We sell door hardware to house builders and DIY stores, and our range lacks a front-door lock set with a full grip.
We need an entry handleset: a grip with a thumb latch outside, a lever inside, and a separate keyed deadbolt above.

1. Fit doors 35 to 51 mm thick, of either hand. Cross bores are 54 mm, 139.7 mm apart. Edge bores are 25.4 mm, with mortises 3.2 mm deep for 25.4 x 57.2 mm faceplates. Backset is 60.3 or 69.9 mm. A 9.5 mm through hole lies 214.3 mm below the lower cross bore.
2. Latch throw 12.7 mm and deadbolt throw 25.4 mm, the standard values.
3. Thumb and lever each work the latch alone and clear the strike across a 3 mm door gap. No key is needed from inside.
4. Thumb force at most 35 N. The thumb pad survives 100 N with the latch jammed.
5. The thrown deadbolt withstands 670 N on its end and 2000 N on its side, and resists sawing. No fastening can be reached from outside, and a wire in the keyway must not work the bolt.
6. At least 5,000 key codes, two keys per set, and 1.5 Nm on key or inside turn.
7. Finger room of 35 mm over an 80 mm hand. The outside stands out 65 mm at most, to clear a storm door. The grip takes a 400 N pull.
8. Life of 200,000 latch and 100,000 lock cycles, outdoors in rain. Satin nickel look, to match our hinges.
9. For showrooms, the set is shown on a wooden block prepared like a door, at most 560 mm tall, standing on a counter.
10. 50,000 sets a year, at a middle price. The maker is a zinc hardware foundry with its own press shop. Assembly is by hand at benches with simple jigs.

---

**What the door dictates**

The bores fix the axes. Two things vary: door thickness by 16 mm and backset by 9.6 mm. The middle of the door, where both bolts run, therefore lies 17.5 to 25.5 mm behind the outer face. Every link from outside to bolt must slide through that range.

The hard loads are 670 N pushing the thrown bolt back, 2000 N across it, and 100 N on a jammed thumb pad.

**Main choices**

| Question | Taken | Alternative | Why it loses |
|---|---|---|---|
| Outside plates | Three separate plates, the tallest 104 mm | One long plate | It would span 424 mm, all to be cast, polished and plated |
| Thumb to latch | Rack, pinion and sliding spindle | Arm straight into the latch | Driving one to one, it needs 12.7 / sin 28° = 27 mm of arm, and its target moves 8 mm with door thickness |
| Deadbolt lock | Crank and links past dead centre | Crank arm in a slot of the bolt | For the same 116° swing the arm is 15 mm; 670 N turns it back with 670 x 15 x cos 58° = 5.3 Nm |
| Two backsets | Case telescopes in its barrel | Two sizes of each latch | Doubles the latches in stock |
| Saw resistance | Zinc bolt with a loose hard rod | Solid steel bolt | Its slots and pockets need milling, and soft steel can still be sawn |

**From a thumb press to a quarter turn or less**

The thumbpiece rocks 28° on a 3 mm pin. Its inner arm, 13.8 mm long, lifts a rack 6.4 mm. On a pinion of 6 mm pitch radius that is 6.4 / 6 rad = 61°. Two springs return the rack to its stops on the post bosses.

**One latch for two handles and two hands**

Each side has its own spindle and hub, and each hub has two horns. Either horn pushes a lug on a forked slider, so the handles work alone and the latch can be turned over for the other hand. A square lug would give only 11.2 x (sin 8° + sin 52°) = 10.4 mm in 60°. Slanting it by 35° gives 13.3 mm. When the door shuts, bolt and slider go back and leave the hubs at rest.

**A bolt that cannot be pushed back**

The crank swings 116° and ends 6° past dead centre. The links' line then passes 2.8 mm from the crank's axis, on the locking side. At 670 N the links carry 694 N, so 694 x 2.8 = 1.9 Nm presses the crank onto a stop rivet. A spring leaf on a flat of the crank's cam holds it there.

Each link carries 347 N over 4 x 1.2 mm: 72 MPa. The joggled tongues of the case are the weak point. With 335 N each and a 3.6 mm offset shared between two bends, 335 x 1.8 / 2.3 = 262 MPa, plus 29 MPa of tension. The cases are therefore case-hardened.

The 6 x 30 mm rod rolls freely under a saw and reaches 5.6 mm behind the door's edge.

**The cylinder**

Five pins come in seven lengths, 0.58 mm apart. Cuts lie 3.8 mm apart with 1.2 mm roots, which leaves 2.6 mm for 45° flanks. Neighbours may then differ by four steps (2.32 mm), which gives 10,483 codes.

Two lugs on the plug drive a flat tailpiece with 122° of free swing. The key comes back upright, and the inside turn works alone. A steel disc shuts off the keyway's end.

**Taking up door thickness**

The M4 trim screws enter threaded posts. In a 51 mm door they hold by 4.8 mm; in a 35 mm door they run 20.8 mm into a 22 mm thread. M5 x 65 screws hold the cylinder. Under 41.5 mm the tailpiece's tip is broken off and M5 x 55 screws are used.

**Pieces and processes at 50,000 a year**

| Pieces | Material and process | What it asks of the shape |
|---|---|---|
| Plates, roses, grip, thumbpiece, lever, turnpiece | Zinc, die-cast, satin nickel | Walls near 2 mm, draft, cored heavy places |
| Bolts, barrels, cylinder body | Zinc, die-cast, then drilled or reamed | Pockets along the draw |
| Cases, links, cover, carrier, keyway shield | Mild or structural steel, stamped; deadbolt cases and links case-hardened | M3 threads in drawn collars |
| Rack, tailpiece | C45, stamped and hardened | Constant thickness |
| Pinion, hubs, slider, crank | Sintered steel, hardened | One pressing direction, few levels |
| Posts, rivets | Cold-headed steel | No undercuts |
| Spindles, washer | Free-cutting steel, sawn or turned | Plain bar sections |
| Plug, caps, pins | Brass C360, turned | Thread relief |
| Keys | Brass C260, blanked and milled | 45° flanks |
| Faceplates, strikes | Steel DC01, stamped | Countersunk holes |
| Springs, detent leaf, spring cover | Spring or stainless steel, coiled or stamped | Flat leaf with loose ears |
| Display block, foot board | Walnut, bored and routed | Round mortise corners |

Screws, clips, dowels and cross pins are bought.

**Order of assembly**

1. Thumbpiece and pin go into the escutcheon; grip and lower rosette are screwed on from behind.
2. Rack, springs, spindle, pinion and cover follow, then the posts.
3. Each latch case is loaded flat, riveted, and joined to its barrel and bolt.
4. Plug, pins, springs and cover go into the cylinder, then shield, tailpiece and cap.
5. On the door, or on the display block once its foot board is screwed on: latches and faceplates, outside handle, lever trim, lower screw, cylinder, turn trim.

**Check against the brief**

| Need | Verdict |
|---|---|
| 1. Door fit | Met by the sizes: 25 mm barrels in 25.4 mm bores, backset 60.3 + 9.6 = 69.9 mm. At 51 mm the lever rose's sleeves overlap the posts by only 1.8 mm |
| 2. Throws | Met: 12.7 and 25.4 mm |
| 3. Latch clears a 3 mm gap | Met: 9.7 mm needed, 12.4 mm left after 4° of play. The bolt can then stand 0.3 mm proud |
| 3. Each handle alone, no key inside | Met: a hub each, and 122° of free swing for the crank's 116° |
| 4. Thumb force | To be tested; estimate 20 to 25 N |
| 4. 100 N, latch jammed | To be tested. At 40 mm from the pin the rack sees 100 x 40 / 13.8 = 290 N. Its hook then bends with 290 x 11.2 / (8 x 2² / 6) = 609 MPa, while quenched and tempered C45 yields near 490 MPa: it needs a harder temper or more thickness |
| 5. 670 N on the end | To be tested, because of the case tongues: 262 + 29 = 291 MPa exceeds S235's 235 MPa, so the depth of hardening must first be fixed |
| 5. 2000 N on the side | To be tested. A flat strike 1.5 mm thick and 25.4 mm wide, without a box, would by estimate bend from 1100 N unless the jamb backs it. The deadbolt strike is therefore 3 mm thick and 29 mm wide, which leaves 6 mm instead of 4.2 mm beside its hole: the bolt loads it in its plane, so it bears 1100 x 3 / 1.5 x (6 / 4.2)² = 4490 N, at the cost of a deeper and wider recess in the jamb |
| 5. Sawing, wire | To be tested |
| 5. No outside fastening | Met with the door shut: all screws enter from inside, behind the plates or in the door's edge |
| 6. Codes and keys | Met: 10,483 and two |
| 6. 1.5 Nm | To be tested; the tailpiece sees 1500 / (0.27 x 5 x 1.5²) = 494 MPa in shear. In the thickest doors its break-off notches lie outside the knob, and the 3.4 mm left there sees 1500 / (0.25 x 3.4 x 1.5²) = 784 MPa from the inside turn. Such C45 yields in shear near 280 MPa, so the tailpiece must become thicker or much harder before release |
| 7. Finger room | Met: at least 38 mm over 87 mm |
| 7. Projection | Met: 55 mm |
| 7. 400 N pull | To be tested. With the grip as a beam on two points, the neck screw takes 269 N, or 19 MPa; the castings are unproven, and the grip's stress under 269 x 56 = 15 Nm is still to be worked out |
| 8. Life and weather | To be tested. There are no seals, only plates over the bores and grease inside; if rain gets in, the outside plates need gaskets |
| 8. Satin nickel look | Met on all visible trim; the match awaits a sample hinge |
| 9. Display | Met: 508 + 20 = 528 mm high. The bare block would tip at atan(22 / 254) = 5°, and the grip lowers that to about 4°, so a customer's pull could bring it down. It therefore stands on a 20 mm foot board, held by four 4 x 60 mm screws from below and fixed to the counter with four of 4 x 40 mm. A 200 N pull on the lever, 254 mm above the board, puts 200 x 254 / (2 x 34.5) = 736 N on each of the two far screws in the block, which are estimated to hold 1000 N |
| 10. Price | Not costed; pieces, tools and labour must be added up |
| 10. Hand assembly | Met: screws, clips and staking in simple jigs |

The latch has no deadlocking plunger, so only the deadbolt secures the door.

design.py (build123d, millimetres) builds the pieces and their assembly, and ends with product, the parts list, where each made piece names the folder of its shop programs. Its other words: bodies: what moves as one, the first standing still; joins: how the copies of a body hold; joints: a tree, each at 0 in the pose drawn; holds_by: the pair that keeps a setting, or hand, or load; stops: copies that meet at the end of a range; loops: pins that close a linkage; couples: gears, screws, belts and cables; followers: pushed along until they touch; springs: their two ends; order: each copy with the way it comes from, and how far; show: about six seconds of the product at work; along: threaded on before the wire is fixed; beside: lies by the product; window: a spring in windows of both bodies; bends: pressed aside as the other moves; yearly: how many are made in a year; spec: the ratings, loads, sizes and flows of such a product; turn: leaves its place by turning; aside: pushed off its place meanwhile. Part 1 of 2:

FILE: design.py
from math import acos, atan2, cos, degrees, pi, radians, sin, sqrt, tan

from build123d import *


# Door preparation, ANSI A115. The outer face is y = 0 and the bores lie on x = 0.
BLOCK_W, DOOR, BLOCK_H = 122, 44.5, 508
BACKSET, BORE_PITCH, CROSS_BORE, EDGE_BORE = 60.3, 139.7, 54, 25.4
POST_DROP, POST_BORE = 214.3, 9.5
THIN_DOOR, EXTEND = 35, 9.6  # the set takes doors of 35 to 51, and extends to a backset of 69.9
PLATE_W, PLATE_H, PLATE_R, PLATE_T, SCREW_PITCH, MORTISE = 25.4, 57.2, 6.35, 1.2, 41.3, 3.2
MORTISE_PLAY = 0.3
PLATE_SCREWS = [(0, SCREW_PITCH / 2), (0, -SCREW_PITCH / 2)]
SINK_D, SINK_HOLE, PILOT_D, PILOT_DEPTH = 8, 6.6, 2.8, 22
BASE_T, BASE_OUT, BASE_HOLE, BASE_PILOT = 20, 50, 4.4, 42  # the foot board, which keeps the display block from tipping
BASE_SCREWS = [(x, y) for x in (40, -40) for y in (10, DOOR - 10)]
COUNTER_HOLES = [(x, y) for x in (48, -48) for y in (-25, DOOR + 25)]
LATCH_Z = BASE_T + BLOCK_H / 2
BOLT_Z = LATCH_Z + BORE_PITCH
WALL, DRAFT = 2, 2  # die castings
PLAY = 0.25  # running fits as cast or punched

# Trim plates: the height of the widest line, and rows of y, half width, top, bottom
ESC_MID, ESC_FACE, WINDOW_W, WINDOW_Z = 14, -15.5, 12, (0.9, 15)
ESC_ROWS = [(0, 38, 75, -29), (-7, 37.7, 74.6, -28.7), (-10, 37.2, 72.5, -28.5), (-12, 36.4, 68, -28), (-13, 36.3, 67.9, -27.9), (ESC_FACE, 36.2, 67.8, -27.8)]
ESC_ROOM = [(0, 36, 73, -27), (-7, 35.5, 72.3, -26.5), (ESC_FACE + WALL, 34.2, 65, -25.8)]
ROSETTE_MID, ROSETTE_FACE = -4, -6.5
ROSETTE_ROWS = [(0, 31.3, 50, -35.3), (-2.6, 31.2, 49.6, -35.1), (-3, 30.6, 48.8, -34.6), (-5, 30.4, 47, -34.4), (ROSETTE_FACE, 29.7, 44, -34)]
ROSETTE_ROOM = [(0, 29.3, 47.5, -33.3), (ROSETTE_FACE + WALL, 28.6, 43.5, -32.6)]
COLLAR_BASE, COLLAR_TOP, COLLAR_Y = 50, 41, -23.5
LOWER_MID, LOWER_Z, LOWER_FACE, LOWER_DOME = -200, -204, -12.5, 160
LOWER_ROWS = [(0, 23.8, -174.5, -234.5), (-14, 23.1, -175.7, -233.3)]
LOWER_ROOM = [(0, 21.8, -176.5, -232.5), (-14, 21.1, -177.7, -231.3)]

# Grip: rows of front edge (y, z), back edge (y, z), front width, back width, crown
GRIP_ROWS = [
    ((-14, -13), (-14, -30), 7, 24, 1.2), ((-24, -13), (-22.5, -31), 8.5, 24, 1.3), ((-34, -14), (-30.5, -32), 11.5, 24, 1.4),
    ((-41.5, -17.5), (-36, -33.5), 15, 24, 1.5), ((-46, -23.5), (-40.5, -36), 19, 24.5, 1.8), ((-49.5, -32.5), (-44, -40.5), 23, 25, 2),
    ((-52, -44), (-46, -47), 26, 26, 2.2), ((-53, -59), (-47.5, -59.5), 27.5, 26.5, 2.2), ((-52.5, -75), (-47.5, -75), 26.5, 25.5, 2.2),
    ((-51, -91), (-46.5, -90.5), 24, 23.5, 2), ((-48, -107.5), (-44, -106.5), 21, 20.5, 1.8), ((-43.5, -124.5), (-39.5, -123), 17.5, 17, 1.6),
    ((-36.5, -141.5), (-32.5, -139.5), 14.5, 14, 1.4), ((-27, -157), (-23.5, -154.5), 12, 11.5, 1.2), ((-18.5, -168), (-15, -165.5), 11.5, 11, 1.2),
    ((-15, -177), (-10.5, -176), 11, 11, 1.2), ((-14.5, -187), (-10, -187), 11, 11, 1.2)]
FOOT_Y, FOOT_Z, FOOT_W, FOOT_L = -10.5, -189.5, 14.6, 22
FLUTE = [(10, 9), (10, 9.7), (10, 10.5), (10, 12.1), (10.3, 11.8), (10.8, 7.5), (11.5, 4.8), (11.5, 3.6), (10.5, 3), (9, 1.1)]  # half width, depth
NECK_SCREW_Z, NECK_THREAD, SPIGOT_D, SPIGOT_Y, FOOT_THREAD, LOWER_THREAD = -19, 11.5, 8, -6.5, 7.5, 8.5

# Thumb drive
PIVOT_Y, PIVOT_Z, PIVOT_D, PIVOT_L, ARM_L, NOSE_Z, NOSE_R, THUMB_TURN = -7.7, 11.5, 3, 24, 13.8, 12.5, 3.9, 28
MODULE, TEETH, SHIFT, BACKLASH, PINION_W = 1, 12, 0.3, 0.12, 3
PITCH_R = MODULE * TEETH / 2
RACK_LIFT = PIVOT_Z + Vector(ARM_L, NOSE_Z - PIVOT_Z).rotate(Axis.Z, THUMB_TURN).Y - NOSE_Z
SPINDLE_TURN = degrees(RACK_LIFT / PITCH_R)
COVER_Y, COVER_T, RACK_Y, RACK_T, RACK_BEND = -3.9, 1.2, -6.1, 2, 3
PINION_Y = COVER_Y - 0.1 - PINION_W
POST_X, POST_D, POST_L, LOWER_POST_L, STUD_L, BOSS_D, BOSS_THREAD, POST_THREAD = 19, 7, 45, 34.5, 7, 9, 7.8, 22
POSTS, POST_SLOT = [(POST_X, 0), (-POST_X, 0)], (1.2, 1.5)
SPRING_X, SPRING_Z, SPRING_D, SPRING_WIRE, SPRING_L = 10, 26, 5.5, 0.5, 20
COVER_SCREWS = [(s * SPRING_X, SPRING_Z + SPRING_L + 4) for s in (1, -1)]
SQUARE, SPINDLE_END, JOURNAL_D, JOURNAL_FLATS, JOURNAL_END = 7, 21.5, 6, 4.5, -9
SHOULDER_Y = COVER_Y + COVER_T + 0.1
CLIPS = {4: (9, 0.7), 7: (14, 0.9), 12: (23, 1.3)}  # DIN 6799: groove, outside, thickness
# Thumb pad
NECK_W, ARM_W, PAD_W, PAD_TIP, PAD_T, PAD_DISH = 11.4, 10, 26, -54, 2.5, 30

# Each latch is a cast barrel in which a riveted case telescopes
PLATE_BACK = PLATE_T - BACKSET
BOLT_D, BOLT_W, LATCH_FLAT, LATCH_AXIS, LATCH_THROW, BOLT_THROW, ROD_D = 18.6, 15, 6.5, 1.8, 12.7, 25.4, 6
TUBE_D, TUBE_END, TUBE_SCREW_X, TUBE_SCREW_Y, FLANGE_HOLE, GUIDE_D, GUIDE_W, GUIDE_DRAFT = 25, -26.3, -34, 12.3, 6, 21.2, 15.1, 0.6
CASE_T, CASE_BEND, CASE_END, CHEEK_Y, CHEEK_Z, TONGUE_Y, TONGUE_Z, TONGUE_END, JOGGLE = 1.2, 1, 24, 4.3, 11.35, 7.9, 4.8, -52, 70
TONGUE_THREADS, TAP_COLLAR_D, TAP_COLLAR_H = [(TUBE_SCREW_X, 0), (TUBE_SCREW_X - EXTEND, 0)], 3 + CASE_T, 1  # an M3 thread in a drawn collar for each backset
RIVET_D, TENON_D, RIVET_HEAD, PIN_D, PIN_L, PIN_THREAD, PIN_TIP = 4, 2.5, (3.6, 0.7), 3, 14, 3.6, -7.5
# Spring latch
LATCH_STEP, LATCH_TAIL, LATCH_PIN_X, SEAT_X, SLIDER_T, STEM_Z, FORK_Z, LUG_Z = -26.2, -42.5, -55, -28.3, 2, 4.3, 10.3, 11.2
HUB_D, HUB_END, HUB_RELIEF, CAM_R, HORN_R, HORN_REST, LUG_SLANT, LEVER_TURN = 12.3, 11, (9.3, 4.6), 11.2, 0.7, 8, 35, 60  # slanted lugs give 13.3 of travel in this turn
FORK_GAP, STEM_END, LATCH_STROKE = HUB_D / 2 + 0.1, LATCH_PIN_X - 3.2, SEAT_X - LATCH_TAIL
LATCH_RIVETS = [(x, s * z) for x, z in ((20, 7.6), (-14.2, FORK_GAP - 0.05 - RIVET_D / 2)) for s in (1, -1)]  # the front pair guides the fork
LATCH_SPRING_D, LATCH_SPRING_WIRE, LATCH_SPRING_X, LATCH_SPRINGS = 4.5, 0.4, -57, [(3.5, 6), (-3.5, -6)]
# Deadbolt latch: a crank and twin links, which lock 6 degrees past dead centre
PLUG_Z, BOLT_STEP, BOLT_FACE, BOLT_TAIL, BOLT_NOTCH, ROD_L, ROD_SINK = -6, -16.4, PLATE_BACK + 0.5, -43.8, (5.6, -5.7), 30, 1
BOLT_SCREWS = [(11, PLUG_Z), (-11, PLUG_Z)]
CRANK_D, CRANK_R, CRANK_T, CRANK_ARM, CRANK_THROWN, CRANK_PIN_D, LINK_W, LINK_EYE = 8, 17.5, 4, 6.8, 174, 3.5, 4, 5.6
CRANK_AXIS, BOLT_PIN, LINK_Y = Vector(0, PLUG_Z), Vector(-56, 6.3), CRANK_T / 2 + 0.1
CRANK_PIN, CRANK_CREST = CRANK_AXIS + Vector(CRANK_R, 0).rotate(Axis.Z, CRANK_THROWN), Vector(BOLT_SCREWS[1]) + (0, 4.6)
LINK, DRAWN = BOLT_PIN - CRANK_PIN, BOLT_PIN + (BOLT_THROW, 0) - CRANK_AXIS
CRANK_TURN = CRANK_THROWN - degrees(atan2(DRAWN.Y, DRAWN.X) - acos((DRAWN.length ** 2 + CRANK_R ** 2 - LINK.length ** 2) / (2 * DRAWN.length * CRANK_R)))
LINK_TURN = CRANK_TURN + LINK.get_angle(DRAWN - Vector(CRANK_R, 0).rotate(Axis.Z, CRANK_THROWN - CRANK_TURN))
CRANK_LEAN, STOP_GAP, FLANK = CRANK_TURN / 2, (CRANK_ARM + RIVET_D) / 2, (CRANK_CREST - CRANK_PIN).normalized()
THROWN_STOP = CRANK_PIN + Vector(STOP_GAP, 0).rotate(Axis.Z, 235)
DRAWN_STOP = CRANK_AXIS + (CRANK_PIN + FLANK * 2 + FLANK.rotate(Axis.Z, 90) * STOP_GAP - CRANK_AXIS).rotate(Axis.Z, -CRANK_TURN)
BOLT_RIVETS = [(THROWN_STOP.X, THROWN_STOP.Y), (DRAWN_STOP.X, DRAWN_STOP.Y), (-THROWN_STOP.X, THROWN_STOP.Y)]
DETENT_R, DETENT_FLAT, DETENT_OVER, LEAF_T, LEAF_SET, LEAF_EAR = 5.5, 4.1, 5, 0.4, 0.65, (15.6, 17.8)  # the leaf is drawn free: the cam bends it by its set
LEAF_Z = PLUG_Z - DETENT_R * cos(acos(DETENT_FLAT / DETENT_R) - radians(DETENT_OVER)) + LEAF_SET - LEAF_T

# Cylinder
FACE_D, FACE_T, PLUG_HEAD, PLUG_HEAD_T, PLUG_D = 34.5, 3, 14.5, 1.5, 12.7
BODY_END, PLUG_END, CAP_END, CAP_D, CAP_THREAD, BIBLE_W, BIBLE_Z, BARREL_D, LUG_D, LUG_THREAD = 1.5, 6.5, 11.5, 15, 12, 7.6, 14, 17, 8, 18.5
DOVETAIL = tan(radians(9))  # flanks of the chamber rib, which hold the spring cover down
CHAMBER_D, CHAMBER_FLOOR, STACK, TUMBLER_D, TUMBLER_TIP = 3, -2.4, 11, 2.94, 0.8
CHAMBERS = [COLLAR_Y + 6.3 + 3.8 * i for i in range(5)]
PIN_LENGTHS = {depth: round(4.37 + 0.58 * (depth - 1), 2) for depth in range(1, 8)}  # seven depths; neighbours differ by four at most
DEPTHS, BITTING = {"short": 2, "middle": 4, "long": 6}, ["middle", "short", "long", "middle", "long"]  # this set's code: each set is pinned to its own
KEY_PINS, PIN_TOP, KEY_ROOT = {size: PIN_LENGTHS[depth] for size, depth in DEPTHS.items()}, 6.27, 1.2
PIN_REST = PLUG_Z + CHAMBER_FLOOR + TUMBLER_TIP / 2 * tan(radians(31))
PIN_SPRING_D, PIN_SPRING_WIRE, PIN_SPRING_L = 2.8, 0.2, BIBLE_Z - PIN_REST - STACK
KEY_T, KEY_WEB, KEY_Z, KEY_WARD, KEY_GROOVE, KEY_L = 2, 0.3, (-6.25, 2.6), -2.4, (-5.2, -3.2), 27
KEY_NOSE = 3  # the blade's lower edge rises at its tip, which reaches into the plug cap
BOW_D, BOW_HOLE = 23, (-22, sum(KEY_Z) / 2)
DIMPLE_D, DIMPLE_Z = 5.5, -2.5
PLUG_PLAY, PLUG_NECK, RELIEF_D, RELIEF_W, CLIP_T, SHIELD_T = 0.04, BODY_END + 0.05, 11, 1.5, 0.3, 0.8
CAP_PITCH, CAP_TAPPED, CAP_BORE, CAP_HOLES, CAP_HOLE_D = 0.75, 6, 5.4, 6, 1.2
CAP_PIN_X, CAP_PIN_D, CAP_PIN_TIP, CAP_PIN_Y, CAP_SPRING_L, CAP_WALL = 4.2, 1.5, 1, 6, 6, 1.2
DRIVE_END, DRIVE_SLANT, DRIVE_NOSE = CAP_END - CAP_WALL - 0.3, 29, 0.4  # the plug's drive lugs leave the tailpiece 122 degrees of free swing
TAIL_T, TAIL_W, TAIL_END, TAIL_BREAK, TAIL_SOCKET = 1.5, 5, 54.5, 47.5, 58  # the tip is broken off for doors under 41.5

# Inside trim
ROSE_D, CROWN, TURN_ROSE_Y, LEVER_ROSE_Y, STEM_D, SHANK_D, SHANK_FLATS, BUSH_D = 66, 3.5, DOOR + 7.5, DOOR + 11.5, 9, 14, 12, 18.5
BOSS_R, BOSS_H, DOG_R, DOG_W = 14, 3, 11.4, 5  # the lever's two dogs swing between stops in the rose's boss
CARRIER_T, CARRIER_Y, LEVER_Y, LEVER_L = 1.2, DOOR - 0.3, DOOR + 45, 100
SLEEVE_Y, TURN_SLEEVE_Y, SPIGOT_R, RIB_T, RIB_X = DOOR - 10.5, DOOR - 9, CROSS_BORE / 2 - 0.3, 3, 12.1  # sleeves and ribs reach into the cross bore
LEVER_SPINDLE_END, SPINDLE_SEAT = 58, LEVER_Y + 3  # a spring keeps the lever's spindle against the outer one in any door
COIL_R, COIL_WIRE, COIL_PITCH, COIL_Y, COIL_LEG, LEG_RISE = 10.8, 1.1, 1.2, DOOR + 2.1, 24, 50
COILS, LEG_TIP, TAB_Z, ANCHOR_Z = 4 - LEG_RISE / 180, Vector(COIL_LEG, COIL_R).rotate(Axis.Z, LEG_RISE), 21, 22.7
TAB_HALF, ANCHOR_HALF = [(z - (COIL_R + COIL_WIRE / 2) / cos(radians(LEG_RISE))) / tan(radians(LEG_RISE)) for z in (TAB_Z, ANCHOR_Z)]  # the crossed legs pinch both
WASHER_D, WASHER_PITCH, WASHER_T, WASHER_BORE, CUP_D, CUP_H, CUP_DEPTH, CUP_TAPPED, STRIKE_T = 18, 1, 4, 4.5, 21, 9, 7.6, 5, 1.5
BOLT_STRIKE_W, BOLT_STRIKE_T = 29, 3  # the deadbolt's strike takes 2000 N in its plane

CORE_DRILL = {3: 2.5, 4: 3.3, 5: 4.2}
CUT = Mode.SUBTRACT


def front(y):
    """Sketch plane (x, z) at y; it extrudes toward the viewer."""
    return Plane.XZ.offset(-y)


def rect(u0, u1, v0, v1, r=0, mode=Mode.ADD):
    with Locations(((u0 + u1) / 2, (v0 + v1) / 2)):
        size = abs(u1 - u0), abs(v1 - v0)
        return RectangleRounded(*size, r, mode=mode) if r else Rectangle(*size, mode=mode)


def discs(d, places, mode=Mode.ADD):
    with Locations(*places):
        Circle(d / 2, mode=mode)


def bent(t, r, *points):
    """Section of sheet along its middle line, with inside radius r."""
    with BuildLine() as middle:
        FilletPolyline(*points, radius=r + t / 2)
    trace(middle.edges(), t)


def turned(*profile, rounds=()):
    """Round body about z from (radius, z) corners; rounds are (corner, radius)."""
    with BuildPart() as body:
        with BuildSketch(Plane.XZ) as half:
            Polygon(*profile)
            for corner, r in rounds:
                fillet(half.vertices().sort_by_distance(profile[corner])[0], r)
        revolve(axis=Axis.Z)
    return body.part


def along_y(body, x=0, z=0, y=0):
    """A body about z, laid along y."""
    return Pos(x, y, z) * Rot(-90, 0, 0) * body


def pegs(d, y0, y1, places, draft=DRAFT, mode=Mode.ADD):
    """Bosses or cored holes from y0, widening by the draft to y1."""
    peg = turned((0, y0), (d / 2, y0), (d / 2 + abs(y1 - y0) * tan(radians(draft)), y1), (0, y1))
    add([along_y(peg, x, z) for x, z in places], mode=mode)


def drilled(d, depth):
    """A drilled hole from z = 0 downward, with its point."""
    return turned((0, 0), (d / 2, 0), (d / 2, -depth), (0, -depth - d / 2 * tan(radians(31))))


def cored(d, depth):
    """A cast hole from z = 0 downward."""
    return turned((0, 0), (d / 2, 0), (d / 2 - depth * tan(radians(1)), -depth), (0, -depth))


def tapped(d, depth, machined=True):
    """A blind metric thread from z = 0 downward, drilled 1.6 pitches deeper; or the hole as cast."""
    if not machined:
        return cored(CORE_DRILL[d] - 0.4, depth)
    return drilled(CORE_DRILL[d], depth + 1.6 * (d - CORE_DRILL[d])) + turned((0, 0), (d / 2, 0), (d / 2, -depth), (0, -depth))


def egg(mid, rows):
    """Body through egg outlines, each of two half ellipses."""
    outlines = []
    for y, half, top, bottom in rows:
        with BuildSketch(front(y)) as outline:
            with BuildLine():
                EllipticalCenterArc((0, mid), half, top - mid, 0, arc_size=180)
                EllipticalCenterArc((0, mid), half, mid - bottom, 180, arc_size=180)
            make_face()
        outlines.append(outline.sketch)
    with BuildPart() as body:
        loft(outlines, ruled=True)
    return body.part


def dome(inset=0):
    """The ball that crowns the lower rosette."""
    with BuildPart() as ball:
        with Locations((0, LOWER_FACE + LOWER_DOME, LOWER_Z)):
            Sphere(LOWER_DOME - inset)
    return ball.part


def make_display_block():
    with BuildPart() as block:
        with BuildSketch(front(DOOR)):
            rect(-BACKSET, BLOCK_W - BACKSET, BASE_T, BASE_T + BLOCK_H)
            discs(CROSS_BORE, [(0, LATCH_Z), (0, BOLT_Z)], CUT)
            discs(POST_BORE, [(0, LATCH_Z - POST_DROP)], CUT)
        extrude(amount=DOOR)
        for z in (LATCH_Z, BOLT_Z):
            edge = Plane.YZ.offset(-BACKSET).shift_origin((-BACKSET, DOOR / 2, z))
            with BuildSketch(edge):
                RectangleRounded(PLATE_W + 2 * MORTISE_PLAY, PLATE_H + 2 * MORTISE_PLAY, PLATE_R + MORTISE_PLAY)
            extrude(amount=MORTISE, mode=CUT)
            with BuildSketch(edge):
                Circle(EDGE_BORE / 2)
            extrude(amount=BACKSET, mode=CUT)
            add([edge * Pos(*at) * Rot(180, 0, 0) * drilled(PILOT_D, PILOT_DEPTH) for at in PLATE_SCREWS], mode=CUT)
        add([Pos(x, y, BASE_T) * Rot(180, 0, 0) * drilled(PILOT_D, BASE_PILOT) for x, y in BASE_SCREWS], mode=CUT)
    return block.part


def make_foot_board():
    with BuildPart() as board:
        with BuildSketch():
            rect(-BACKSET, BLOCK_W - BACKSET, -BASE_OUT, DOOR + BASE_OUT, 6)
        extrude(amount=BASE_T)
        with Locations(*[Pos(x, y, BASE_T) for x, y in COUNTER_HOLES], *[Pos(x, y, 0) * Rot(180, 0, 0) for x, y in BASE_SCREWS]):
            CounterSinkHole(BASE_HOLE / 2, SINK_D / 2, counter_sink_angle=90)
    return board.part


# Grip and thumb drive, drawn about the spindle at the door's outer face
def make_escutcheon(machined=True):
    floor = ESC_FACE + WALL
    with BuildPart() as plate:
        add(egg(ESC_MID, ESC_ROWS))
        fillet(plate.edges().group_by(Axis.Y)[0], 1.5)
        add(egg(ESC_MID, ESC_ROOM), mode=CUT)
        pegs(BOSS_D, COVER_Y, floor - 1, POSTS)
        for s in (1, -1):  # spring seat, rack rail, rib from the post to the rim and spring bed
            for y, sizes in ((COVER_Y, (s * 6.8, s * 13.4, SPRING_Z + SPRING_L, SPRING_Z + SPRING_L + 7.5)), (RACK_Y - 0.1, (s * 8.5, s * 11.5, -14, SPRING_Z - 1)),
                             (COVER_Y - 0.3, (s * POST_X, s * (ESC_ROOM[0][1] - 1.5), -1.3, 1.3)),
                             (RACK_Y + RACK_T / 2 - SPRING_D / 2 - 0.2, (s * 9, s * 11, SPRING_Z - 2, SPRING_Z + SPRING_L + 1))):
                with BuildSketch(front(y)):
                    rect(*sizes)
                extrude(amount=y - floor + 1, taper=-DRAFT)
        with BuildSketch(front(RACK_Y - 0.1)):  # rail under the rack's stem
            rect(-1, 1, SPRING_Z + 10, SPRING_Z + SPRING_L + 7)
        extrude(amount=RACK_Y - floor + 1, taper=-DRAFT)
        with BuildSketch(front(PIVOT_Y + 0.7)):  # beds for the pivot pin, which drops in between their ends
            for s in (1, -1):
                rect(s * 6.3, s * (PIVOT_L / 2 + 2), PIVOT_Z - 3.2, PIVOT_Z + 3.2)
        extrude(amount=PIVOT_Y + 1.7 - floor, taper=-DRAFT)
        with BuildSketch(Plane.YZ):
            with Locations((PIVOT_Y + 2, PIVOT_Z)):
                SlotCenterToCenter(4, PIVOT_D + 0.2)
        extrude(amount=PIVOT_L / 2 + 0.2, both=True, mode=CUT)
        with BuildSketch(front(floor)):
            rect(-WINDOW_W / 2, WINDOW_W / 2, *WINDOW_Z, 0.4)
            discs(5.5, [(0, NECK_SCREW_Z)])
        extrude(amount=WALL, mode=CUT)
        for d, places in ((5, POSTS), (3, COVER_SCREWS)):
            add([along_y(tapped(d, BOSS_THREAD, machined), x, z, COVER_Y) for x, z in places], mode=CUT)
    return plate.part

def grip_section(fore, back, fore_w, back_w, crown):
    way = Vector(0, *fore) - Vector(0, *back)
    deep, bulge = way.length, way.length / 14
    with BuildSketch(Plane((0, *back), (1, 0, 0), Vector(1, 0, 0).cross(way))) as section:
        with BuildLine():
            ThreePointArc((-back_w / 2, 0), (0, -0.7), (back_w / 2, 0))
            ThreePointArc((-fore_w / 2, deep), (0, deep + crown), (fore_w / 2, deep))
            for s in (1, -1):
                SagittaArc((s * back_w / 2, 0), (s * fore_w / 2, deep), -s * bulge)
        make_face()
        fillet(section.vertices(), 1.3)
    return section.sketch


def grip_flute():
    with BuildPart() as flute:
        for (fore, back, *_), (half, deep) in zip(GRIP_ROWS, FLUTE):
            way = (Vector(0, *fore) - Vector(0, *back)).normalized()
            with BuildSketch(Plane(Vector(0, *back) - way * 2, (1, 0, 0), Vector(1, 0, 0).cross(way))):
                with BuildLine():
                    Bezier((-half, 0), (-0.8 * half, 4 / 3 * deep), (0.8 * half, 4 / 3 * deep), (half, 0))
                    Line((half, 0), (-half, 0))
                make_face()
        loft(ruled=True)
    return flute.part

def make_grip(machined=True):
    with BuildPart() as grip:
        loft([grip_section(*row) for row in GRIP_ROWS])
        with BuildSketch(Plane.YZ.shift_origin((0, FOOT_Y, FOOT_Z))):
            Ellipse(FOOT_W / 2, FOOT_L / 2)
            split(bisect_by=Plane.YZ, keep=Keep.BOTTOM)
        revolve(axis=Axis((0, FOOT_Y, 0), (0, 0, 1)))
        add(dome(), mode=CUT)
        with BuildSketch(front(ESC_FACE)):
            rect(-20, 20, -40, 0)
        extrude(amount=-5, mode=CUT)
        pegs(SPIGOT_D, SPIGOT_Y, LOWER_FACE - 0.5, [(0, FOOT_Z)])
        add([grip_flute(), along_y(cored(4, 25), 0, NECK_SCREW_Z, ESC_FACE)], mode=CUT)  # heavy neck cored out
        add([along_y(tapped(5, NECK_THREAD, machined), 0, NECK_SCREW_Z, ESC_FACE), along_y(tapped(4, FOOT_THREAD, machined), 0, FOOT_Z, SPIGOT_Y)], mode=CUT)
    return grip.part


def make_lower_rosette(machined=True):
    with BuildPart() as plate:
        add(egg(LOWER_MID, LOWER_ROWS) & dome())
        fillet(plate.faces().filter_by(GeomType.SPHERE).edges(), 1)
        add(egg(LOWER_MID, LOWER_ROOM) & dome(WALL), mode=CUT)
        pegs(BOSS_D + 1, 0, LOWER_FACE + 1.5, [(0, -POST_DROP)])
        with BuildSketch(front(0)):  # rib that carries the post's pull to the door
            rect(-12, 12, -POST_DROP - 1, 1 - POST_DROP)
        extrude(amount=-LOWER_FACE - 1.5, taper=-DRAFT)
        pegs(SPIGOT_D + 4, SPIGOT_Y + 0.3 + WALL, LOWER_FACE + 2.1, [(0, FOOT_Z)])  # socket for the grip's foot
        pegs(SPIGOT_D + 0.3, SPIGOT_Y + 0.3, LOWER_FACE, [(0, FOOT_Z)], mode=CUT)
        pegs(4.5, 0, SPIGOT_Y, [(0, FOOT_Z)], 0, CUT)
        add(along_y(tapped(5, LOWER_THREAD, machined), 0, -POST_DROP), mode=CUT)
    return plate.part


def pad_dish(sink=0):
    """The trough that hollows the thumb pad, falling toward its tip."""
    with BuildPart() as trough:
        with Locations(Pos(0, ESC_FACE, WINDOW_Z[1] + PAD_DISH - 0.8) * Rot(97, 0, 0)):
            Cylinder(PAD_DISH + sink, 90)
    return trough.part


def make_thumbpiece(machined=True):
    top, heel, nose = WINDOW_Z[1] - 0.2, 5.8, PIVOT_Y + ARM_L
    with BuildPart() as pad:
        with BuildSketch(Plane.XY) as plan:
            with BuildLine():
                Spline((NECK_W / 2 - 1, ESC_FACE - 1), (10, -25), (PAD_W / 2, -38), (0, PAD_TIP), tangents=((0.4, -1), (-1, 0)))
                mirror(about=Plane.YZ)
                Line((NECK_W / 2 - 1, ESC_FACE - 1), (1 - NECK_W / 2, ESC_FACE - 1))
            make_face()
        extrude(amount=top + 3)
        add(pad_dish(PAD_T), mode=Mode.INTERSECT)
    with BuildPart() as thumb:
        with BuildSketch(Plane.YZ):
            Polygon((-13, top), (-32, top), (-32, top - 4.6), (-20, heel), (-13, heel))
        extrude(amount=NECK_W / 2, both=True, taper=1)
        add(pad)
        with BuildSketch(front(ESC_FACE)):
            rect(-PAD_W, PAD_W, 0, 2 * top)
        add(pad_dish() & extrude(amount=45, mode=Mode.PRIVATE), mode=CUT)
        with BuildSketch(Plane.YZ):  # eye and inner arm
            Polygon((-14, top), (-14, heel + 1), (PIVOT_Y - 1, PIVOT_Z - 3.3), (-4, PIVOT_Z - 3.1), (nose, NOSE_Z - 1.5), (nose, NOSE_Z + 2),
                    (-4.5, PIVOT_Z + 2.2), (PIVOT_Y + 1, top))
            discs(2 * NOSE_R, [(nose, NOSE_Z)])
            rect(nose + 2.5, nose + 5, 0, 2 * top, mode=CUT)
        extrude(amount=ARM_W / 2, both=True, taper=1)
        with BuildSketch(Plane.XY.offset(heel)):  # neck cored from below
            rect(-2.7, 2.7, -22, -12, 2)
        extrude(amount=5.5, taper=DRAFT, mode=CUT)
        if machined:
            with Locations(Pos(0, PIVOT_Y, PIVOT_Z) * Rot(0, 90, 0)):
                Cylinder(PIVOT_D / 2 + 0.05, NECK_W, mode=CUT)
    return thumb.part


def make_rack():
    pitch, slope, line = pi * MODULE, tan(radians(20)), -PITCH_R - SHIFT * MODULE
    notch, lift, tab = BOSS_D / 2 + 0.1, RACK_LIFT, NOSE_Z + NOSE_R
    with BuildPart() as rack:
        with BuildSketch(front(RACK_Y + RACK_T)) as plate:
            rect(-14.2, 14.2, -21.5, SPRING_Z)
            rect(-20.5, 20.5, -notch - lift - 4, notch + 4)
            rect(-6.4, 6.4, 0, SPRING_Z + SPRING_L + 7)
            for s in (1, -1):  # the notches' ends stop on the post bosses
                rect(s * 14.2, s * 21, -notch - lift, notch, mode=CUT)
                rect(s * (SPRING_X - 1.5), s * (SPRING_X + 1.5), SPRING_Z, SPRING_Z + 3)
            fillet(plate.vertices(), 0.5)
            rect(line + MODULE, 7.8, -17.5, 8, 1, CUT)
            rect(-6.2, 6.2, 6, tab + RACK_T + RACK_BEND, mode=CUT)
            rect(line - 1.25 * MODULE, 0, 1.25 * pitch - MODULE * slope + 1.5, 10, mode=CUT)
            for i in range(-4, 2):
                wide, narrow = pitch / 4 + MODULE * slope + BACKLASH / 2, pitch / 4 - 1.25 * MODULE * slope + BACKLASH / 2
                Polygon((line + MODULE, i * pitch - wide), (line + MODULE, i * pitch + wide), (line - 1.25 * MODULE, i * pitch + narrow), (line - 1.25 * MODULE, i * pitch - narrow), mode=CUT)
        extrude(amount=RACK_T)
        with BuildSketch(Plane.YZ):  # hook round the thumbpiece's nose; it clears the latch in the thinnest door
            y, nose, over, under = RACK_Y + RACK_T / 2, PIVOT_Y + ARM_L, tab + RACK_T / 2, tab - 2 * NOSE_R - 0.2 - RACK_T / 2
            bent(RACK_T, RACK_BEND, (y, SPRING_Z), (y, over), (nose + 4.6, over), (nose + 4.6, under), (nose - 2.4, under))
        extrude(amount=4, both=True)
    return rack.part


def make_pinion():
    base, root, tip = PITCH_R * cos(radians(20)), PITCH_R - (1.25 - SHIFT) * MODULE, PITCH_R + (1 + SHIFT) * MODULE
    involute = lambda r: sqrt(r * r / base ** 2 - 1) - atan2(sqrt(r * r - base ** 2), base)
    half = lambda r: (pi / 2 + 2 * SHIFT * tan(radians(20))) / TEETH + involute(PITCH_R) - involute(r)
    flank = [(r * cos(half(r)), r * sin(half(r))) for r in (base, (base + tip) / 2, tip)]
    with BuildSketch() as tooth:
        with BuildLine():
            ThreePointArc(*flank)
            Polyline((root - 1, 0), (root - 1, flank[0][1]), flank[0])
            Line(flank[-1], (flank[-1][0], 0))
            mirror(about=Plane.XZ)
        make_face()
    with BuildPart() as pinion:
        with BuildSketch(front(PINION_Y + PINION_W)):
            Circle(root)
            with PolarLocations(0, TEETH):
                add(tooth.sketch)
            add(two_flats(JOURNAL_D + 0.1, JOURNAL_FLATS + 0.1), mode=CUT)
        extrude(amount=PINION_W)
    return pinion.part


def two_flats(d, across):
    with BuildSketch() as section:
        Circle(d / 2)
        Rectangle(across, d + 1, mode=Mode.INTERSECT)
    return section.sketch


def square_bar(y0, y1):
    with BuildPart() as bar:
        with BuildSketch(front(y1)):
            RectangleRounded(SQUARE, SQUARE, 1)
        extrude(amount=y1 - y0)
    return bar.part


def make_lever_spindle():
    return square_bar(SPINDLE_END + 0.05, LEVER_SPINDLE_END)


def make_spindle():
    groove = PINION_Y - 0.05
    with BuildPart() as spindle:
        add(square_bar(SHOULDER_Y, SPINDLE_END))
        pegs(JOURNAL_D, SHOULDER_Y, COVER_Y - 0.1, [(0, 0)], 0)
        with BuildSketch(front(COVER_Y - 0.1)):
            add(two_flats(JOURNAL_D, JOURNAL_FLATS))
        extrude(amount=COVER_Y - 0.1 - JOURNAL_END)
        with BuildSketch(front(groove)):
            Circle(JOURNAL_D)
            Circle(2, mode=CUT)
        extrude(amount=CLIPS[4][1] + 0.05, mode=CUT)
    return spindle.part


def make_drive_cover():
    with BuildPart() as cover:
        with BuildSketch(front(COVER_Y + COVER_T)) as plate:
            rect(-16, 16, -16, SPRING_Z + SPRING_L + 9)
            rect(-POST_X - 5.5, POST_X + 5.5, -6, 6)
            fillet(plate.vertices(), 3)
            discs(JOURNAL_D + 0.2, [(0, 0)], CUT)
            discs(5.3, POSTS, CUT)
            discs(3.4, COVER_SCREWS, CUT)
            rect(-5.5, 5.5, NOSE_Z - NOSE_R - RACK_T - 0.6, NOSE_Z + NOSE_R + RACK_T + RACK_BEND + RACK_LIFT, 1, CUT)
            for s in (1, -1):  # windows that cradle the springs
                rect(s * SPRING_X - 2.6, s * SPRING_X + 2.6, SPRING_Z - 0.4, SPRING_Z + SPRING_L + 0.3, 0.6, CUT)
        extrude(amount=COVER_T)
    return cover.part


def make_post(length):
    r = POST_D / 2
    with BuildPart() as post:
        add(turned((0, -STUD_L), (2, -STUD_L), (2.5, 0.5 - STUD_L), (2.5, 0), (r, 0), (r, length - 0.4), (r - 0.4, length), (0, length)))
        with Locations((0, 0, length)):
            Box(POST_D, POST_SLOT[0], 2 * POST_SLOT[1], mode=CUT)
            add(tapped(4, POST_THREAD), mode=CUT)
    return post.part


def make_spring(d, wire, length):
    return turned((d / 2 - wire, 0), (d / 2, 0), (d / 2, length), (d / 2 - wire, length))


# Latches, drawn about the cross bore in the middle of the door
def across(x):
    """Sketch plane (y, z) at x; it extrudes away from the door's edge."""
    return Plane.YZ.offset(x)


def guide(narrow, wide, play=0):
    """A bolt's shoulder, or with play the barrel's bore, widening by the draft from one x to the other."""
    with BuildPart() as shoulder:
        with BuildSketch(across(narrow)):
            add(two_flats(GUIDE_D + play, GUIDE_W + play))
        extrude(amount=wide - narrow, taper=-GUIDE_DRAFT)
    return shoulder.part


def make_barrel(narrow, wide, slots, machined):
    flange, sink = MORTISE - BACKSET, TUBE_SCREW_Y - 1.55
    with BuildPart() as barrel:
        with BuildSketch(across(PLATE_BACK)):
            RectangleRounded(PLATE_W, PLATE_H, PLATE_R)
            discs(FLANGE_HOLE, PLATE_SCREWS, CUT)
        extrude(amount=flange - PLATE_BACK)
        with BuildSketch(across(flange)):
            Circle(TUBE_D / 2)
        extrude(amount=TUBE_END - flange, taper=GUIDE_DRAFT)
        add(guide(narrow, wide, PLAY), mode=CUT)
        for deep, high in ((0, 2 * TONGUE_Z), (TAP_COLLAR_H, TAP_COLLAR_D + PLAY)):  # grooves for the case's tongues and their collars
            with BuildSketch(across(slots)):
                Rectangle(2 * (TONGUE_Y + CASE_T + deep) + 0.1, high + 0.1)
            extrude(amount=wide - slots, taper=-GUIDE_DRAFT, mode=CUT)
        if machined:
            hole = along_y(turned((0, 0), (1.6, 0), (1.6, sink), (3.6, sink + 2), (0, sink + 2)), TUBE_SCREW_X)
            add([hole, Rot(180, 0, 0) * hole], mode=CUT)
    return barrel.part


def make_latch_barrel(machined=True):
    with BuildPart() as barrel:
        add(make_barrel(TUBE_END, PLATE_BACK, TUBE_END, machined))
        with BuildSketch(across(TUBE_END)):  # end wall: it seats the springs, guides the slider and stops the bolt
            Circle(GUIDE_D / 2 + 0.6)
            Rectangle(SLIDER_T + PLAY, GUIDE_D + PLAY, mode=CUT)
            for s in (1, -1):
                rect(s * (CHEEK_Y + 0.1), s * TUBE_D, -TONGUE_Z - 0.1, TONGUE_Z + 0.1, mode=CUT)
        extrude(amount=SEAT_X - TUBE_END)
        with BuildSketch(across(SEAT_X)):
            discs(2.8, LATCH_SPRINGS)
        extrude(amount=-7, taper=DRAFT)
        if machined:  # the slider pin is moved through these when the backset is changed
            pegs(PIN_D + 0.4, 0, TUBE_D, [(LATCH_PIN_X, 0), (LATCH_PIN_X + EXTEND, 0)], 0, CUT)
    return barrel.part


def make_deadbolt_barrel(machined=True):
    return make_barrel(PLATE_BACK, TUBE_END, TONGUE_END - 0.5, machined)


def make_case(step, holes):
    t, cheek, tongue = CASE_T, CHEEK_Y + CASE_T / 2, TONGUE_Y + CASE_T / 2
    with BuildPart() as case:
        with BuildSketch():
            bent(t, CASE_BEND, (TONGUE_END, tongue), (step - (tongue - cheek) / tan(radians(JOGGLE)), tongue), (step, cheek), (0, cheek))
        extrude(amount=TONGUE_Z, both=True)
        with BuildSketch(front(CHEEK_Y + t)):
            rect(step + t, CASE_END, -CHEEK_Z, CHEEK_Z, 1.5)
        extrude(amount=t)
        pegs(TAP_COLLAR_D, tongue, TONGUE_Y + t + TAP_COLLAR_H, TONGUE_THREADS, 0)
        for d, places in (*holes, (3, TONGUE_THREADS)):
            pegs(d, 0, TUBE_D, places, 0, CUT)
    return case.part


def make_latch_case():
    return make_case(LATCH_STEP, [(HUB_D + 0.2, [(0, 0)]), (POST_D + 0.3, POSTS), (TENON_D + 0.1, LATCH_RIVETS)])


def make_deadbolt_case(side):
    with BuildPart() as case:
        add(make_case(BOLT_STEP, [(CRANK_D + 0.2, [(0, PLUG_Z)])]))
        with BuildSketch(front(CHEEK_Y + CASE_T)):  # horn for the stop rivet
            rect(THROWN_STOP.X - 3.2, BOLT_SCREWS[1][0] + 3, -CHEEK_Z, -TONGUE_Z - CASE_T, 1.5)
        extrude(amount=CASE_T)
        with BuildSketch(front(CHEEK_Y + CASE_T)):
            discs(5.3, BOLT_SCREWS)
            discs(TENON_D + 0.1, BOLT_RIVETS)
            for s in (1, -1):  # seats of the detent leaf, whose ears rock and slide in them as it bends
                rect(s * (LEAF_EAR[0] - 0.4), s * (LEAF_EAR[1] + 0.1), LEAF_Z, LEAF_Z + CASE_T)
        extrude(amount=CASE_T, mode=CUT)
        if side < 0:
            mirror(about=Plane.XZ, mode=Mode.REPLACE)
    return case.part


def shoulder_rivet(d, shoulder, staked):
    r, tenon, face = d / 2, TENON_D / 2, shoulder + CASE_T
    head, high = RIVET_HEAD[0] / 2, RIVET_HEAD[1]
    end = [(tenon, face), (head, face), (head, face + high), (0, face + high)] if staked else [(x, face + high * (head / tenon) ** 2) for x in (tenon, 0)]
    half = [(r, shoulder), (tenon, shoulder), *end]
    return turned(*[(x, -z) for x, z in half[::-1]], *half)


def make_case_rivet(staked=True):
    return shoulder_rivet(RIVET_D, CHEEK_Y, staked)


def make_crank_rivet(staked=True):
    return shoulder_rivet(CRANK_PIN_D, LINK_Y, staked)


def bolt_section(play=0):
    return two_flats(BOLT_D + 2 * play, BOLT_W + 2 * play)


def latch_section(play=0):
    with BuildSketch() as section:
        discs(BOLT_D + 2 * play, [(LATCH_AXIS, 0)])
        rect(LATCH_FLAT + play, BOLT_D, -BOLT_D, BOLT_D, mode=CUT)
        fillet(section.vertices().group_by(Axis.X)[-1], 1)
    return section.sketch


def countersinks(t):
    with Locations(*[(x, y, t) for x, y in PLATE_SCREWS]):
        CounterSinkHole(SINK_HOLE / 2, SINK_D / 2, counter_sink_angle=90)


def make_faceplate(section):
    with BuildPart() as plate:
        with BuildSketch():
            RectangleRounded(PLATE_W, PLATE_H, PLATE_R)
            add(section(0.2), rotation=180, mode=CUT)
        extrude(amount=PLATE_T)
        countersinks(PLATE_T)
    return plate.part


def pin_holes(x, z):
    """A cross hole for each backset, tapped M3 in the far wall."""
    for d, y in ((PIN_D, -GUIDE_W), (PIN_D + 0.1, PIN_TIP + PIN_THREAD)):
        pegs(d, y, GUIDE_W, [(x, z), (x + EXTEND, z)], 0, CUT)


def make_latch_bolt(machined=True):
    tip = -BACKSET - LATCH_THROW
    with BuildPart() as bolt:
        with BuildSketch(Plane.YZ.offset(PLATE_BACK)):
            add(latch_section())
        extrude(amount=tip - PLATE_BACK, taper=0.6)
        with BuildSketch():  # bevel
            with BuildLine():
                bevel = SagittaArc((-BACKSET - 0.5, -8), (tip, LATCH_FLAT - 2), 1.2)
                Polyline(bevel @ 1, (tip - 1, LATCH_FLAT - 2), (tip - 1, -8), bevel @ 0)
            make_face()
        extrude(amount=BOLT_D, both=True, mode=CUT)
        with BuildSketch(Plane.XZ):
            rect(tip, 0, -BOLT_D / 2 - 0.1, BOLT_D / 2 + 0.1, 4)
        extrude(amount=BOLT_D, both=True, mode=Mode.INTERSECT)
        add(guide(LATCH_TAIL, PLATE_BACK))
        with BuildSketch(across(STEM_END - 0.2)):  # room for the slider
            RectangleRounded(8.4, 2 * STEM_Z + 0.2, 0.5)
        extrude(amount=20, taper=-GUIDE_DRAFT, mode=CUT)
        with BuildSketch(across(LATCH_SPRING_X)):  # spring pockets
            discs(LATCH_SPRING_D + 0.3, LATCH_SPRINGS)
        extrude(amount=20, taper=-GUIDE_DRAFT, mode=CUT)
        add(Pos(STEM_END, 0.4, 0) * Rot(0, 90, 0) * turned((0, 0), (3.75, 0), (3.3, -7.3), (0, -7.3)), mode=CUT)  # cored
        if machined:
            pin_holes(LATCH_PIN_X, 0)
    return bolt.part


def lug_face(z):
    """The point at height z on the slant along which a horn and its lug meet at rest."""
    contact = Vector(0, CAM_R).rotate(Axis.Z, HORN_REST) + Vector(HORN_R, 0).rotate(Axis.Z, -LUG_SLANT)
    return contact.X + (z - contact.Y) * tan(radians(LUG_SLANT)), z


def make_slider():
    end = lug_face(LUG_Z)[0] + 2
    with BuildPart() as slider:
        with BuildSketch(Plane.XZ) as fork:
            rect(STEM_END, LATCH_TAIL + 2, -STEM_Z, STEM_Z)
            rect(LATCH_TAIL + 0.3, end, -FORK_Z, FORK_Z)
            rect(-POST_X - POST_D / 2 - LATCH_STROKE, end, -FORK_GAP, FORK_GAP, mode=CUT)
            fillet(fork.vertices().filter_by_position(Axis.X, STEM_END, -POST_X), 1)
            discs(PIN_D + 0.1, [(LATCH_PIN_X, 0)], CUT)
        extrude(amount=SLIDER_T / 2, both=True)
        with BuildSketch(Plane.XZ):  # lugs, which stand out on both sides: one side for each hub
            Polygon(lug_face(FORK_GAP), (end, FORK_GAP), (end, LUG_Z), lug_face(LUG_Z))
            mirror(about=Plane.XZ)
        extrude(amount=CHEEK_Y - 0.15, both=True)
    return slider.part

def make_latch_hub():
    flank = [lug_face(5.2), lug_face(15)]
    with BuildPart() as hub:
        with BuildSketch(front(CHEEK_Y - 0.1)) as cam:  # two horns, so that it draws the bolt either way round
            Circle(CAM_R + HORN_R)
            Polygon((0, 0), *flank, (15, 15), (15, -15), *[(x, -z) for x, z in flank[::-1]], mode=CUT)
            fillet(cam.vertices().filter_by(lambda v: abs(v.Y) > 1), HORN_R)
        extrude(amount=CHEEK_Y - 0.2 - SLIDER_T / 2)
        pegs(HUB_D, 0.05, HUB_END, [(0, 0)], 0)
        pegs(HUB_RELIEF[0], 0, HUB_RELIEF[1], [(0, 0)], 0, CUT)  # the other side's spindle turns freely in here
        with BuildSketch(front(HUB_END)):
            RectangleRounded(SQUARE + 0.1, SQUARE + 0.1, 1)
        extrude(amount=HUB_END, mode=CUT)
    return hub.part


def deadbolt_pockets():
    """Two slots that fall toward the tail as the thrown links do, a notch that passes over the stop rivet, and a core."""
    with BuildPart() as pockets:
        for s in (1, -1):
            for x, room, drop in ((BOLT_PIN.X - LINK_EYE / 2 - 0.2, 0.1, 2.35), (BOLT_TAIL, 0.25, 5.6)):
                with BuildSketch(across(x)):
                    rect(s * (LINK_Y - room), s * (LINK_Y + CASE_T + room), BOLT_PIN.Y - drop, TUBE_D / 2 + room)
            loft()
        with BuildSketch(across(BOLT_TAIL - BOLT_NOTCH[0])):
            rect(-GUIDE_W, GUIDE_W, -GUIDE_D, BOLT_NOTCH[1])
        extrude(amount=BOLT_NOTCH[0], taper=-1)
        with BuildSketch(across(BOLT_FACE)):
            rect(-3.5, 3.5, -8.4, -4.7, 1.5)
        extrude(amount=BOLT_TAIL - BOLT_FACE, taper=-1)
    return pockets.part

def make_deadbolt(machined=True, staked=True):
    tip, r, depth = -BACKSET - BOLT_THROW, ROD_D / 2 + 0.1, ROD_SINK + ROD_L + 0.2
    with BuildPart() as bolt:
        with BuildSketch(across(BOLT_FACE)) as section:
            add(bolt_section())
            fillet(section.vertices(), 1.5)
        extrude(amount=tip - BOLT_FACE, taper=0.6)
        fillet(bolt.edges().group_by(Axis.X)[0], 1)
        add(guide(BOLT_FACE, BOLT_TAIL))
        add(deadbolt_pockets(), mode=CUT)
        mouth = Pos(tip, 0, 0) * Rot(0, -90, 0)
        add(mouth * (drilled(2 * r, depth) if machined else cored(ROD_D - 0.2, depth)), mode=CUT)
        if machined:
            pin_holes(BOLT_PIN.X, BOLT_PIN.Y)
        if machined and staked:  # a ring punch closes the mouth over the rod, which stays free to roll
            add(mouth * turned((r - 0.5, 0), (r, 0), (r, -0.7), (r - 0.5, -0.7)))
            add(mouth * turned((r + 0.4, 0), (r + 1.4, 0), (r + 0.9, -0.5)), mode=CUT)
    return bolt.part


def make_link():
    with BuildPart() as link:
        with BuildSketch(front(CASE_T / 2)):
            SlotCenterPoint((CRANK_PIN + BOLT_PIN) / 2, BOLT_PIN, LINK_W)
            discs(LINK_EYE, [CRANK_PIN, BOLT_PIN])
            discs(TENON_D + 0.1, [CRANK_PIN], CUT)
            discs(PIN_D + 0.1, [BOLT_PIN], CUT)
        extrude(amount=CASE_T)
    return link.part


def make_crank():
    with BuildPart() as crank:
        with BuildSketch(Plane.XZ):  # arm, arched over the cylinder screw
            for end in (CRANK_AXIS, CRANK_PIN):
                SlotCenterPoint((CRANK_CREST + end) / 2, end, CRANK_ARM)
            discs(7, [Vector(BOLT_SCREWS[1]) - (0, 0.5)], CUT)
            discs(CRANK_PIN_D + 0.1, [CRANK_PIN], CUT)
        extrude(amount=CRANK_T / 2, both=True)
        with BuildSketch(Plane.XZ), Locations(CRANK_AXIS):  # cam; each flat lies past its stop, so the leaf keeps pressing the arm home
            Circle(DETENT_R)
            with PolarLocations(DETENT_FLAT + 1, 2, -90 - DETENT_OVER, 2 * (CRANK_TURN + 2 * DETENT_OVER)):
                Rectangle(2, 2 * DETENT_R, mode=CUT)
        extrude(amount=CHEEK_Y - 0.1, both=True)
        pegs(CRANK_D, -CHEEK_Y - CASE_T - 0.2, CHEEK_Y + CASE_T + 0.2, [(0, PLUG_Z)], 0)
        with BuildSketch(Plane.XZ), Locations(CRANK_AXIS):
            RectangleRounded(TAIL_T + 0.2, TAIL_W + 0.2, 0.1, rotation=CRANK_LEAN)
        extrude(amount=TONGUE_Y, both=True, mode=CUT)
    return crank.part


def make_detent_leaf():
    with BuildPart() as leaf:
        with BuildSketch(Plane.XY.offset(LEAF_Z)) as strip:
            Rectangle(2 * LEAF_EAR[1], 2 * (CHEEK_Y + CASE_T))
            for s in (1, -1):
                rect(-LEAF_EAR[0], LEAF_EAR[0], s * (CHEEK_Y - 0.1), s * TONGUE_Y, mode=CUT)
            fillet(strip.vertices(), 0.3)
        extrude(amount=LEAF_T)
    return leaf.part


# Cylinder, drawn about the cross bore at the door's outer face
def make_deadbolt_rosette():
    base, top, seat, ledge = COLLAR_BASE / 2, COLLAR_TOP / 2, FACE_D / 2 + 0.2, COLLAR_Y + FACE_T
    spigot, floor = SPIGOT_R, ROSETTE_FACE + WALL
    with BuildPart() as rosette:
        add(egg(ROSETTE_MID, ROSETTE_ROWS))
        fillet(rosette.edges().group_by(Axis.Y)[0], 1.2)
        add(along_y(turned((0, floor), (base + 2, floor), (base + 2, ROSETTE_FACE), (base, ROSETTE_FACE), (top, COLLAR_Y), (0, COLLAR_Y), rounds=[(3, 1.5), (4, 1.5)])))
        add(egg(ROSETTE_MID, ROSETTE_ROOM), mode=CUT)
        pegs(2 * spigot - 0.4, 2.5, floor - 0.5, [(0, 0)], 1.5)  # centres in the bore
        add(along_y(turned((0, 3), (spigot - WALL, 3), (spigot - WALL - 0.3, floor), (base - WALL, floor - 1), (top - 1.2, ledge + WALL), (0, ledge + WALL))), mode=CUT)
        pegs(2 * seat, ledge, COLLAR_Y, [(0, 0)], 1, CUT)
        with BuildSketch(front(ledge + WALL)):  # opening that keys the cylinder
            Circle(15.2)
            discs(LUG_D + 1, BOLT_SCREWS)
        extrude(amount=WALL, mode=CUT)
    return rosette.part


def make_cylinder_body(machined=True):
    ledge = COLLAR_Y + FACE_T
    with BuildPart() as body:
        add(along_y(turned((0, ledge), (FACE_D / 2, ledge), (FACE_D / 2 - 0.05, COLLAR_Y), (0, COLLAR_Y), rounds=[(2, 0.5)])))
        with BuildSketch(front(ledge)):  # barrel, chamber rib and screw lugs
            discs(BARREL_D + 0.6, [(0, PLUG_Z)])
            w, waist = BIBLE_W / 2, BIBLE_W / 2 - 6 * DOVETAIL
            flank = [(waist, 0), (waist, BIBLE_Z - 6.6), (w, BIBLE_Z - 0.6), (w - 0.6, BIBLE_Z + 0.4)]
            Polygon(*flank, *[(-x, z) for x, z in flank[::-1]])
            discs(LUG_D + 0.6, BOLT_SCREWS)
            rect(BOLT_SCREWS[1][0], BOLT_SCREWS[0][0], PLUG_Z - 3.5, PLUG_Z + 3.5)
        extrude(amount=ledge - BODY_END, taper=0.5)
        pegs(PLUG_HEAD + 0.3, COLLAR_Y + PLUG_HEAD_T, COLLAR_Y, [(0, PLUG_Z)], 1, CUT)
        add([along_y(tapped(5, LUG_THREAD, machined), x, z, BODY_END) for x, z in BOLT_SCREWS], mode=CUT)
        add([along_y(cored(3, BODY_END - ledge), x, z, BODY_END) for x, z in BOLT_SCREWS], mode=CUT)
        if not machined:
            pegs(PLUG_D - 1.5, BODY_END, COLLAR_Y, [(0, PLUG_Z)], 1.1, CUT)
            return body.part
        pegs(PLUG_D, BODY_END, COLLAR_Y, [(0, PLUG_Z)], 0, CUT)
        with BuildSketch(Plane.XY.offset(BIBLE_Z)):
            rect(-BIBLE_W, BIBLE_W, ledge, BODY_END)
        extrude(amount=1, mode=CUT)
        with BuildSketch(Plane.XY.offset(BIBLE_Z)):
            discs(CHAMBER_D, [(0, y) for y in CHAMBERS])
        extrude(amount=PLUG_Z - BIBLE_Z, mode=CUT)
    return body.part


def key_section(play=0):
    """The key's blade, or with play the keyway, about the plug's axis."""
    side, web, (low, high), (under, over) = KEY_T / 2 + play, KEY_WEB + play, KEY_Z, KEY_GROOVE
    low, high, ward, under, over = low - 20 * play, high + play, KEY_WARD + play, under + play, over - play
    return [(-side, low), (side, low), (side, under), (web, under), (web, over), (side, over), (side, high), (-web, high), (-web, ward), (-side, ward)]


def drive_lugs(play=0):
    """Two wedges about the plug's axis; at either end of its free swing the tailpiece's head lies flat on both."""
    apex = Vector((TAIL_T / 2 - play) / sin(radians(DRIVE_SLANT)), 0)
    with BuildSketch() as lugs:
        Polygon(apex, *[apex + Vector(RELIEF_D, 0).rotate(Axis.Z, s * DRIVE_SLANT) for s in (-1, 1)])
        fillet(lugs.vertices().sort_by(Axis.X)[0], DRIVE_NOSE + play)
        mirror(about=Plane.YZ)
    return lugs.sketch


def make_plug():
    r, head, neck, relief = PLUG_D / 2 - PLUG_PLAY, COLLAR_Y + PLUG_HEAD_T, PLUG_NECK, RELIEF_D / 2
    with BuildPart() as plug:
        add(along_y(turned((0, COLLAR_Y), (PLUG_HEAD / 2 - 0.3, COLLAR_Y), (PLUG_HEAD / 2, COLLAR_Y + 0.3), (PLUG_HEAD / 2, head), (r, head), (r, neck), (relief, neck),
                           (relief, neck + RELIEF_W), (CAP_THREAD / 2, neck + RELIEF_W), (CAP_THREAD / 2, PLUG_END - 0.5), (CAP_THREAD / 2 - 0.5, PLUG_END), (0, PLUG_END))))
        with BuildSketch(front(DRIVE_END)):
            add(drive_lugs())
            Circle(relief, mode=Mode.INTERSECT)
        extrude(amount=DRIVE_END - PLUG_END)
        add(Pos(0, COLLAR_Y - 1, DIMPLE_Z) * Rot(90, 0, 0) * drilled(DIMPLE_D, 1), mode=CUT)
        with BuildSketch(front(PLUG_END)):
            Polygon(*key_section(0.1))
        extrude(amount=PLUG_END - COLLAR_Y, mode=CUT)
        with Locations(*[(0, y, PLUG_D) for y in CHAMBERS]):
            add(drilled(CHAMBER_D, PLUG_D - CHAMBER_FLOOR - CHAMBER_D / 2 * tan(radians(31))), mode=CUT)
        add(along_y(drilled(CAP_PIN_D + 0.1, DRIVE_END - CAP_PIN_Y + CAP_SPRING_L), CAP_PIN_X, 0, DRIVE_END), mode=CUT)  # one lug houses the cap pin
    return plug.part


def tumbler_profile(length, pointed):
    r, tip = TUMBLER_D / 2, TUMBLER_TIP / 2 if pointed else TUMBLER_D / 2 - 0.3
    top = 0.5 if pointed else 0.3  # a key pin's top must clear the body's bore as the plug turns
    return [(0, 0), (tip, 0), (r, r - tip), (r, length - top), (r - top, length), (0, length)]


def make_key_pin(size):
    return turned(*tumbler_profile(KEY_PINS[size], True))


def make_driver(size):
    return turned(*tumbler_profile(STACK - KEY_PINS[size], False))


def make_spring_cover():
    t, x, leg = CLIP_T, BIBLE_W / 2 + 0.1, 5.5
    top, toe = BIBLE_Z + t / 2, x - leg * DOVETAIL
    with BuildPart() as cover:
        with BuildSketch(front(BODY_END)):
            bent(t, t, (-toe, top - leg), (-x, top), (x, top), (toe, top - leg))
        extrude(amount=BODY_END - CHAMBERS[0] + 2.8)
    return cover.part
